We run and maintain the wet-chemical lines of several chip factories, which are piped in 1 inch fluoropolymer tube with flared joints. We need our own source for the union nut that clamps a flared tube end on a fitting body, to be sold and stocked singly as a spare.

1. Tube: PFA, 25.4 mm outside, 1.57 mm wall. The nut must slide and turn freely on it. The flare is up to 31 mm outside, with its outer corner rounded 1.5 mm. The body's nose backs it up inside 28 mm diameter, so it must be clamped there.
2. Body: existing PFA bodies with a 1-7/16-12 UN male thread; our side is to be class 2B, ASME B1.1. Measured from the clamping plane toward the body, full thread runs from 16 to 30 mm, its chamfer ends at 15 mm, and the hexagon starts at 33 mm. The nut must not touch the hexagon.
3. Pressure: 7.5 bar at room temperature and 1.3 bar at 110 °C. Retightening after a hot run is acceptable.
4. Fitters tighten to 3.4 N m in wet gloves, by hand.
5. It meets fumes and leaks of hydrofluoric, hydrochloric, sulphuric and nitric acid, peroxide and ammonia. It must not corrode or shed anything into a clean room.
6. Room: 53 mm across, because lines run side by side, and 10 mm behind the clamping plane, where pipe clips start.
7. Volume is 20,000 a year. Aim for a piece price under 8 euros, tooling apart.
8. The maker is a plastics shop that moulds and machines. Its moulded sections show voids above about 5.5 mm, and a part may stretch 5% at most as it leaves the tool.

The designer's answer:

**What the joint asks of the nut**

The nut has one job: pull the flare onto the nose and keep it there. Two forces add up. At 3.4 N m the clamping force depends on friction. With a thread radius of 17.6 mm, a contact radius of 13.7 mm and a coefficient of 0.12, it is 3,400 / (17.6 × 0.158 + 13.7 × 0.12) = about 770 N. At a coefficient of 0.2 it drops to about 475 N.

The tube also pulls. I rate the joint at 8.6 bar, or 125 psi, for some margin over the 7.5 bar asked: 0.86 × 507 mm² = 436 N. I size for the full sum, 1,200 N, although in a preloaded joint only part of the pull reaches the nut.

At 110 °C and 1.3 bar the pull is only 66 N. There the danger is the plastic relaxing, not the pressure.

**One piece, and of what**

A metal nut would be small and strong, but acid fumes rule it out. Polypropylene is cheap, but nitric acid attacks it and 110 °C softens it. PVDF is stiffer than PFA but suffers in strong alkalis. PTFE resists everything here but cannot be injection moulded. Unfilled, unpigmented PFA resists the whole list and can be moulded. It is weak, yielding near 14 MPa at room temperature, so the shape has to do the work.

I consider a plain threaded sleeve with a separate clamping ring. It would avoid a thick shoulder, but it needs a second mould and adds a crevice that holds acid. One piece is cheaper and easier to rinse.

The price aim settles the process. A nut turned from solid bar starts from at least the full cylinder, 47.6 mm across and 37.5 mm long, which is 143 g of PFA for a 53 g part. At 20,000 a year that is 1.8 tonnes of costly chips, so I mould it. From here on the 5.5 mm section limit governs almost every size.

**Thread and grip within a 5.5 mm wall**

The thread is fixed: 2.117 mm pitch, and I put the pitch diameter at 35.24 mm, mid-class. Crests are at 34.6 mm and roots at 36.7 mm, both flat so that the PFA fills the form and releases cleanly. A 37 mm counterbore, 2.1 mm deep, guides the body's thread in.

I put the clamping plane 30.3 mm from the mouth. That leaves 2.7 mm to the hexagon, room to retighten by a full turn. Full crests start 2.8 mm from the mouth, so 11.5 mm, or 5.4 turns, engage. The thread ends at 20 mm and the body's chamfer at 15.3 mm, so it does not bottom. Over five turns, each 1.79 mm wide at the body's major diameter, the nut's thread shears at 1,200 / (5 × π × 36.51 × 1.79) = 1.2 MPa. The lead angle is 1.1°, well under any likely friction angle, so the nut does not unwind under load.

For the outside, a hexagon is the obvious grip. With 45.2 mm across flats it keeps 4.25 mm over the thread's root and fits the 53 mm circle, but its corners would be 7.7 mm thick and full of voids. Wings would have only 3.9 mm a side before they leave the circle. I choose twelve low ribs, 2 mm wide at the root and 1.2 mm high, on a 45.2 mm barrel. Over the ribs that is 47.6 mm. The hand has to apply 3.4 / 0.0238 = 143 N at the rim.

**Room for the flare, and the price of it**

A bore carried straight on at the crest diameter would clear the 31 mm flare, but it leaves 6.3 mm of wall under the ribs. I could slim the whole outside by 0.85 mm a side, but then the wall over the thread's root drops to 3.4 mm in the grooves, and that wall has to resist creep for years. Opening the bore behind the thread to 36.3 mm would thin the wall from inside, but it makes an undercut. The core's head must then come out through the 34.6 mm crests, a stretch of 1.7 / 34.6 = 4.9%. Even a tenth of the least shrinkage, 0.07 mm at the crests, makes it 1.77 / 34.53 = 5.1%, past the 5% allowed.

So the flare room is 34.4 mm, just under the crests, and a nut that has not shrunk slides off the head. If it has shrunk by the full 5%, the head is 34.4 / 0.95 = 36.2 mm against crests of 34.6 mm, a stretch of 4.7%.

The outside has to make up for it, but only behind the thread. There the barrel's wall is 5.25 mm, and a 2 mm rib lets a ball rise 0.2 mm into it, which makes 5.45 mm. Ribs of 5.9 mm would let in a ball of 6.4 mm. At the shoulder's root a straight barrel would hold a ball of about 5.9 mm between two pockets. From 22 mm behind the mouth I therefore taper the outside to 40 mm at the rear face, which brings that ball to about 5.3 mm. The ribs fade out in the taper, by 27.5 mm from the mouth.

**A deep shoulder without a lump**

The shoulder bends like a ring-shaped shelf, so depth counts. I take 7.2 mm of the 10 mm available. Solid, that is too thick to mould. A solid shoulder of 5.5 mm has less than half the bending stiffness, and still a thicker lump where it meets the wall. An unbroken groove to core out the root leaves only 3.7 mm to carry the bending.

So I core the root with 24 separate pockets, 1.5 mm wide, about 2 mm long and 3.5 mm deep, with gussets of 2.5 to 3 mm between them. Per millimetre of width the second moment of area is about 25 mm³, against 31 for solid 7.2 mm and 4.2 for the 3.7 mm web alone. Shear on the circle through the pockets' inner ends is about 2.1 MPa at 1,200 N. A 3 mm radius eases the root; 4 mm would leave no flat to clamp with.

The pockets stay outside 30 mm diameter, so the face that touches the flare is unbroken. It is flat from 26.8 to 28.2 mm, where the nose backs the flare up. Its inner edge has a 0.4 mm radius so that it does not cut the tube.

The tube hole is 25.8 mm, 0.4 mm over the tube, with a lead-in at the rear.

**How the tool opens**

The parting line is 6 mm from the mouth, and the ribs and barrel draft 0.6° both ways from it. The rear cavity lifts first. A threaded sleeve on the core's stem then unscrews, about 8.5 turns, while the ribs in the mouth ring stop the nut from turning. An ejector on the mouth face lifts the warm nut out of the ring and strips it over the head.

The gate is a disc in the tube hole, so PFA flows evenly all round and leaves no weld line at one side. A 25.8 mm cutter removes it dry. Toward the clamping edge the hole opens by 0.15 mm a side over 1.2 mm, so the cutter never touches that edge. After trimming, the nut is washed in ultra-pure water, dried and bagged.

There are no bought parts and no factory assembly. On site the nut goes on the tube first, then the end is flared, pushed on the nose, and the nut screwed down to 3.4 N m. The line is then pressure tested.

**Check against the brief**

1. Tube and flare: met. The play is 0.4 mm, the flare clears the crests by 1.8 mm and the flare room by 1.6 mm a side, and the clamping flat starts at 26.8 mm.
2. Body: position met, with 2.7 mm to the hexagon. Thread class is to be tested. PFA can shrink anywhere from 2 to 5%, and two points of error move this thread by 0.7 mm. The bought resin must be measured before steel is cut. Stripping may also flatten the crests: 0.035 mm a side takes the minor diameter to the 34.67 mm limit.
3. Pressure: to be tested. Mean shear is low, but I estimate a peak of 13.5 MPa at the pocket edges at 1,200 N, close to yield, and the pockets' tight 0.4 mm corners may push it past. Their ends must be rounded fully and the peak worked out again, at 110 °C too, before release. The clamping flat inside 28 mm is only 52 mm², so it bears about 23 MPa, past yield, and will bed in. This stays open: the flat must widen, but even a sharp edge at the 25.8 mm hole gives only 93 mm² and 13 MPa, so the buyer must also be asked whether a lower torque will do. First shots need pull and creep tests, hot as well. After any run above 74 °C the joint is retightened once cool.
4. Tightening: the thread is self-locking, but whether wet gloves can apply the 143 N at the ribs is not shown and is to be tested. The ribs are narrow and stop short of the rear, which may cost some grip. If so, they must grow taller; the 53 mm circle leaves 2.7 mm a side.
5. Chemicals and cleanliness: corrosion is met by unfilled PFA. Shedding is to be tested on washed nuts, since stripping and trimming can leave loose particles. The pockets can hold liquid after a leak and must be rinsed.
6. Room: met, 47.6 mm across and 7.2 mm behind the clamping plane.
7. Price: not costed. Moulding to shape, a single piece and one short trimming cut serve it, but resin, moulding time, trimming and washing must be priced against the 8 euros, and the tool separately against 20,000 a year.
8. Maker's limits: met by the sums, and still to be tested. The stretch is 4.7% at most, with the nut shrunk by the full 5% before it is stripped; coming off warm, it stretches less. The largest ball that fits in the wall is about 5.45 mm, under a rib behind the thread. That is close to the limit, so first shots are to be checked for voids against a light.

design.py (build123d, millimetres) builds the pieces and their assembly, and ends with product, the parts list, where each made piece names the folder of its shop programs. Its other words: bodies: what moves as one, the first standing still; order: each copy with the way it comes from, and how far; part_of: the larger machine; yearly: how many are made in a year; spec: the ratings, loads, sizes and flows of such a product.

FILE: design.py
"""PFA flare fitting nut for 1 inch tube. Its axis is z, with the mouth at z = 0."""
from math import ceil, cos, radians, tan

from build123d import *


length = 37.5
rib_d = 47.6
barrel_d = 45.2
face_d = 40  # flat ring at each end
bevel_angle = 30  # at the mouth, to the end face
bevel_r = 1
taper_z = 22  # from here the outside narrows to the rear face, which keeps the wall under 5.5
parting_z = 6
parting_step = 0.05  # the band at the mouth is this much lower, which leaves a fine seam
draft_angle = 0.6

# Grip ribs
rib_count = 12
rib_w = 2  # at the root
rib_flank = 8  # lean of each side, degrees
rib_tip_r = 0.7
rib_root_r = 0.2
rib_end_r = 0.6

# Thread 1-7/16-12 UN-2B, right-hand: takes the fitting body
# It is moulded on a sleeve that unscrews
thread_d = 36.51
thread_pitch = 25.4 / 12
thread_angle = 60
pitch_d = 35.24  # middle of class 2B
root_d = 36.7
crest_d = 34.6
thread_end = 20
guide_d = 37  # counterbore that leads the body's thread in
guide_depth = 2.1

# Room for the flare, and the shoulder that clamps it on the body's nose
flare_room_d = 34.4  # under the crests: a fully shrunk nut stretches 4.7% over the mould's mandrel
ramp_angle = 30  # to the axis: leads from the thread's crests into the flare room
shoulder_t = 7.2
shoulder_root_r = 3  # eases the notch where the clamp load bends the wall, and leaves the clamping flat
clamp_edge_r = 0.4  # keeps the edge from cutting the tube

# Pockets core out the shoulder's root; the gussets between them tie the clamping face to the wall
pocket_count = 2 * rib_count  # one behind each rib and one behind each groove
pocket_w = 1.5
pocket_corner_r = 0.4
pocket_floor_r = 0.3
pocket_inset = 0.05  # from the flare room's wall
collar_d = 30  # the clamping face is unbroken inside this
web_t = 3.7  # behind the pockets

# Hole that slides on 1 in (25.4) tube, with a lead-in at the rear
hole_d = 25.8  # a 1-1/64 in cutter; 0.4 of play on the tube
relief = 0.15  # a side: the hole opens toward the clamp edge, which so keeps its moulded skin
relief_depth = 1.2
lead_in_depth = 1
lead_in_angle = 30  # to the axis

# Ratings of the joint
rated_bar = 8.6  # 125 psig, at room temperature
hottest_c = 130

slope = tan(radians(draft_angle))
flank = tan(radians(thread_angle / 2))
rib_pitch = 360 / rib_count
root_w = thread_pitch / 2 - (root_d - pitch_d) * flank
guide_r = guide_d / 2 - guide_depth * slope  # at the counterbore's floor
crest_start = guide_depth + (guide_r - crest_d / 2) * flank
flare_room_z = thread_end + (crest_d - flare_room_d) / 2 / tan(radians(ramp_angle))
shoulder_z = length - shoulder_t
web_z = length - web_t
flare_room_r = flare_room_d / 2 - (shoulder_z - flare_room_z) * slope  # at the shoulder
pocket_z = shoulder_z - shoulder_root_r
pocket_l = flare_room_r + shoulder_root_r * slope - pocket_inset - collar_d / 2
relief_z = shoulder_z + relief_depth
lead_in_z = length - lead_in_depth
lead_in_r = hole_d / 2 + lead_in_depth * tan(radians(lead_in_angle))
axis_z = rib_d / 2 * cos(radians(rib_pitch / 2 - 2))  # it lies on two ribs, whose edges are 2 degrees off their middles


def grip(reach, step=0):
    """Ribbed barrel from the parting line toward one end, narrowing by the draft."""
    root, tip = barrel_d / 2 - step, rib_d / 2 - step
    with BuildPart() as barrel:
        with BuildSketch(Plane.XY.offset(parting_z)) as section:
            high = 4 * (tip - root)  # each rib starts inside the barrel and is trimmed to the tip circle
            foot = rib_w - 2 * step + high * tan(radians(rib_flank))
            with PolarLocations(root, rib_count):
                Trapezoid(foot, high, 90 - rib_flank, rotation=-90)
            Circle(tip, mode=Mode.INTERSECT)
            Circle(root)
            corners = section.vertices().sort_by_distance((0, 0, 0))
            fillet(corners[: 2 * rib_count], rib_root_r)
            fillet(corners[2 * rib_count :], rib_tip_r)
        extrude(amount=reach)
        walls = barrel.faces().filter_by(Plane.XY, reverse=True)
        draft(walls, Plane((0, 0, parting_z), z_dir=(0, 0, reach)), draft_angle)
    return barrel.part


def outside():
    """The nut before it is hollowed: both lengths of ribbed barrel, bevelled and rounded at the ends."""
    rise = tan(radians(bevel_angle))
    crown = rib_d / 2 + parting_step  # the profile passes just over the ribs and trims only their ends
    front_r = crown - parting_step - parting_z * slope

    front = (front_r, (front_r - face_d / 2) * rise)
    rear = (crown - (taper_z - parting_z) * slope, taper_z)
    with BuildPart() as body:
        add([grip(length - parting_z), grip(-parting_z, parting_step)])
        with BuildSketch(Plane.XZ) as ends:
            Polygon((0, 0), (face_d / 2, 0), front, (crown, parting_z), rear, (face_d / 2, length), (0, length), align=None)
            fillet(ends.vertices().group_by(Axis.X)[1], bevel_r)
            fillet(ends.vertices().sort_by_distance(front)[0], rib_end_r)
        revolve(axis=Axis.Z, mode=Mode.INTERSECT)
    return body.part


def pocket():
    """One pocket in the shoulder's root, narrowing by the draft toward its floor."""
    with BuildPart() as core:
        with BuildSketch(Plane.XY.offset(pocket_z)):
            with Locations(((collar_d + pocket_l) / 2, 0)):
                RectangleRounded(pocket_l, pocket_w, pocket_corner_r)
        extrude(amount=web_z - pocket_z, taper=draft_angle)
        fillet(core.edges().group_by(Axis.Z)[-1], pocket_floor_r)
    return core.part


def inside():
    """The hollow, from mouth to rear: counterbore, thread crests, flare room, shoulder with its pockets, tube hole."""
    shoulder_root, clamp_edge = (flare_room_r, shoulder_z), (hole_d / 2 + relief, shoulder_z)
    with BuildPart() as hollow:
        with BuildSketch(Plane.XZ) as profile:
            Polygon((0, 0), (guide_d / 2, 0), (guide_r, guide_depth),
                    (crest_d / 2, crest_start), (crest_d / 2, thread_end),
                    (flare_room_d / 2, flare_room_z), shoulder_root, clamp_edge,
                    (hole_d / 2, relief_z), (hole_d / 2, lead_in_z), (lead_in_r, length), (0, length), align=None)
            fillet(profile.vertices().sort_by_distance(shoulder_root)[0], shoulder_root_r)
            fillet(profile.vertices().sort_by_distance(clamp_edge)[0], clamp_edge_r)
        revolve(axis=Axis.Z)
        with PolarLocations(0, pocket_count):
            add(pocket())
    return hollow.part


def thread_turn():
    """One turn of the thread's groove, starting at z = 0."""
    open_r = crest_d / 2 - 0.2
    open_w = root_w + 2 * (root_d / 2 - open_r) * flank
    with BuildPart() as groove:
        with BuildLine():
            Helix(thread_pitch, thread_pitch, open_r)
        with BuildSketch(Plane.XZ):
            Polygon((open_r, -open_w / 2), (root_d / 2, -root_w / 2),
                    (root_d / 2, root_w / 2), (open_r, open_w / 2), align=None)
        sweep(is_frenet=True)
    return groove.part


def make_nut():
    turn = thread_turn()
    last_z = thread_end - thread_pitch / 2
    with BuildPart() as thread_tail:  # the last turn ends flat, just before the flare room
        with Locations((0, 0, last_z)):
            add(turn)
        split(bisect_by=Plane.XY.offset(thread_end), keep=Keep.BOTTOM)
    with BuildPart() as nut:
        add(outside())
        add(inside(), mode=Mode.SUBTRACT)
        # Thread, from its end out into the counterbore
        add(thread_tail.part, mode=Mode.SUBTRACT)
        for k in range(1, ceil((last_z - guide_depth) / thread_pitch) + 1):
            with Locations((0, 0, last_z - k * thread_pitch)):
                add(turn, mode=Mode.SUBTRACT)
    return nut.part


if __name__ == "__main__":
    nut = make_nut()
    assembly = Compound(children=[
        Location((0, 0, axis_z), (-90, 0, rib_pitch / 2)) * nut,  # Nut-1
    ])

product = {
    "name": "PFA flare fitting nut, 1 in tube",
    "yearly": 20000,
    "part_of": "flare tube fitting",
    "pieces": {
        "Nut": {"folder": "nut", "material": "PFA", "finish": "#e4e4e6 plastic"},  # unpigmented, milky and translucent
    },
    "bodies": {"nut": ["Nut-1"]},
    "order": [{"put": ["Nut-1"]}],
    "spec": {
        "size": [2 * axis_z, length, 2 * axis_z],
        "grams": 53,
        "bar": rated_bar,  # in the tube; the nut itself stays dry and holds no liquid
        "range_c": [20, hottest_c],
        "bar_at_c": {23: rated_bar, 93: 2.6, hottest_c: 1.5},  # the tube and its flare soften when hot
        "tighten_newton_metres": 3.4,
        "retighten_after_c": 74,  # PFA creeps: a joint that was hotter is tightened again once it is cool
        "meets": ["HF", "HCl", "H2SO4", "HNO3", "H2O2", "NH4OH"],  # as fumes and leaks
        "mates": [
            ["Nut-1", "1-7/16-12 UN", [0, 0, axis_z], [0, -1, 0]],
            ["Nut-1", "shoulder on a 1 in flare", [0, shoulder_z, axis_z], [0, -1, 0]],
            ["Nut-1", "clearance hole for 1 in tube", [0, length, axis_z], [0, 1, 0]],
        ],
        # Clamping at 3.4 N m plus the tube's pull at 8.6 bar; it bears all round the shoulder, not at one point
        "loads": [{"on": "Nut-1", "newtons": 1200, "way": [0, 1, 0], "at": [0, shoulder_z, axis_z + hole_d / 2 + 1]}],
    },
}
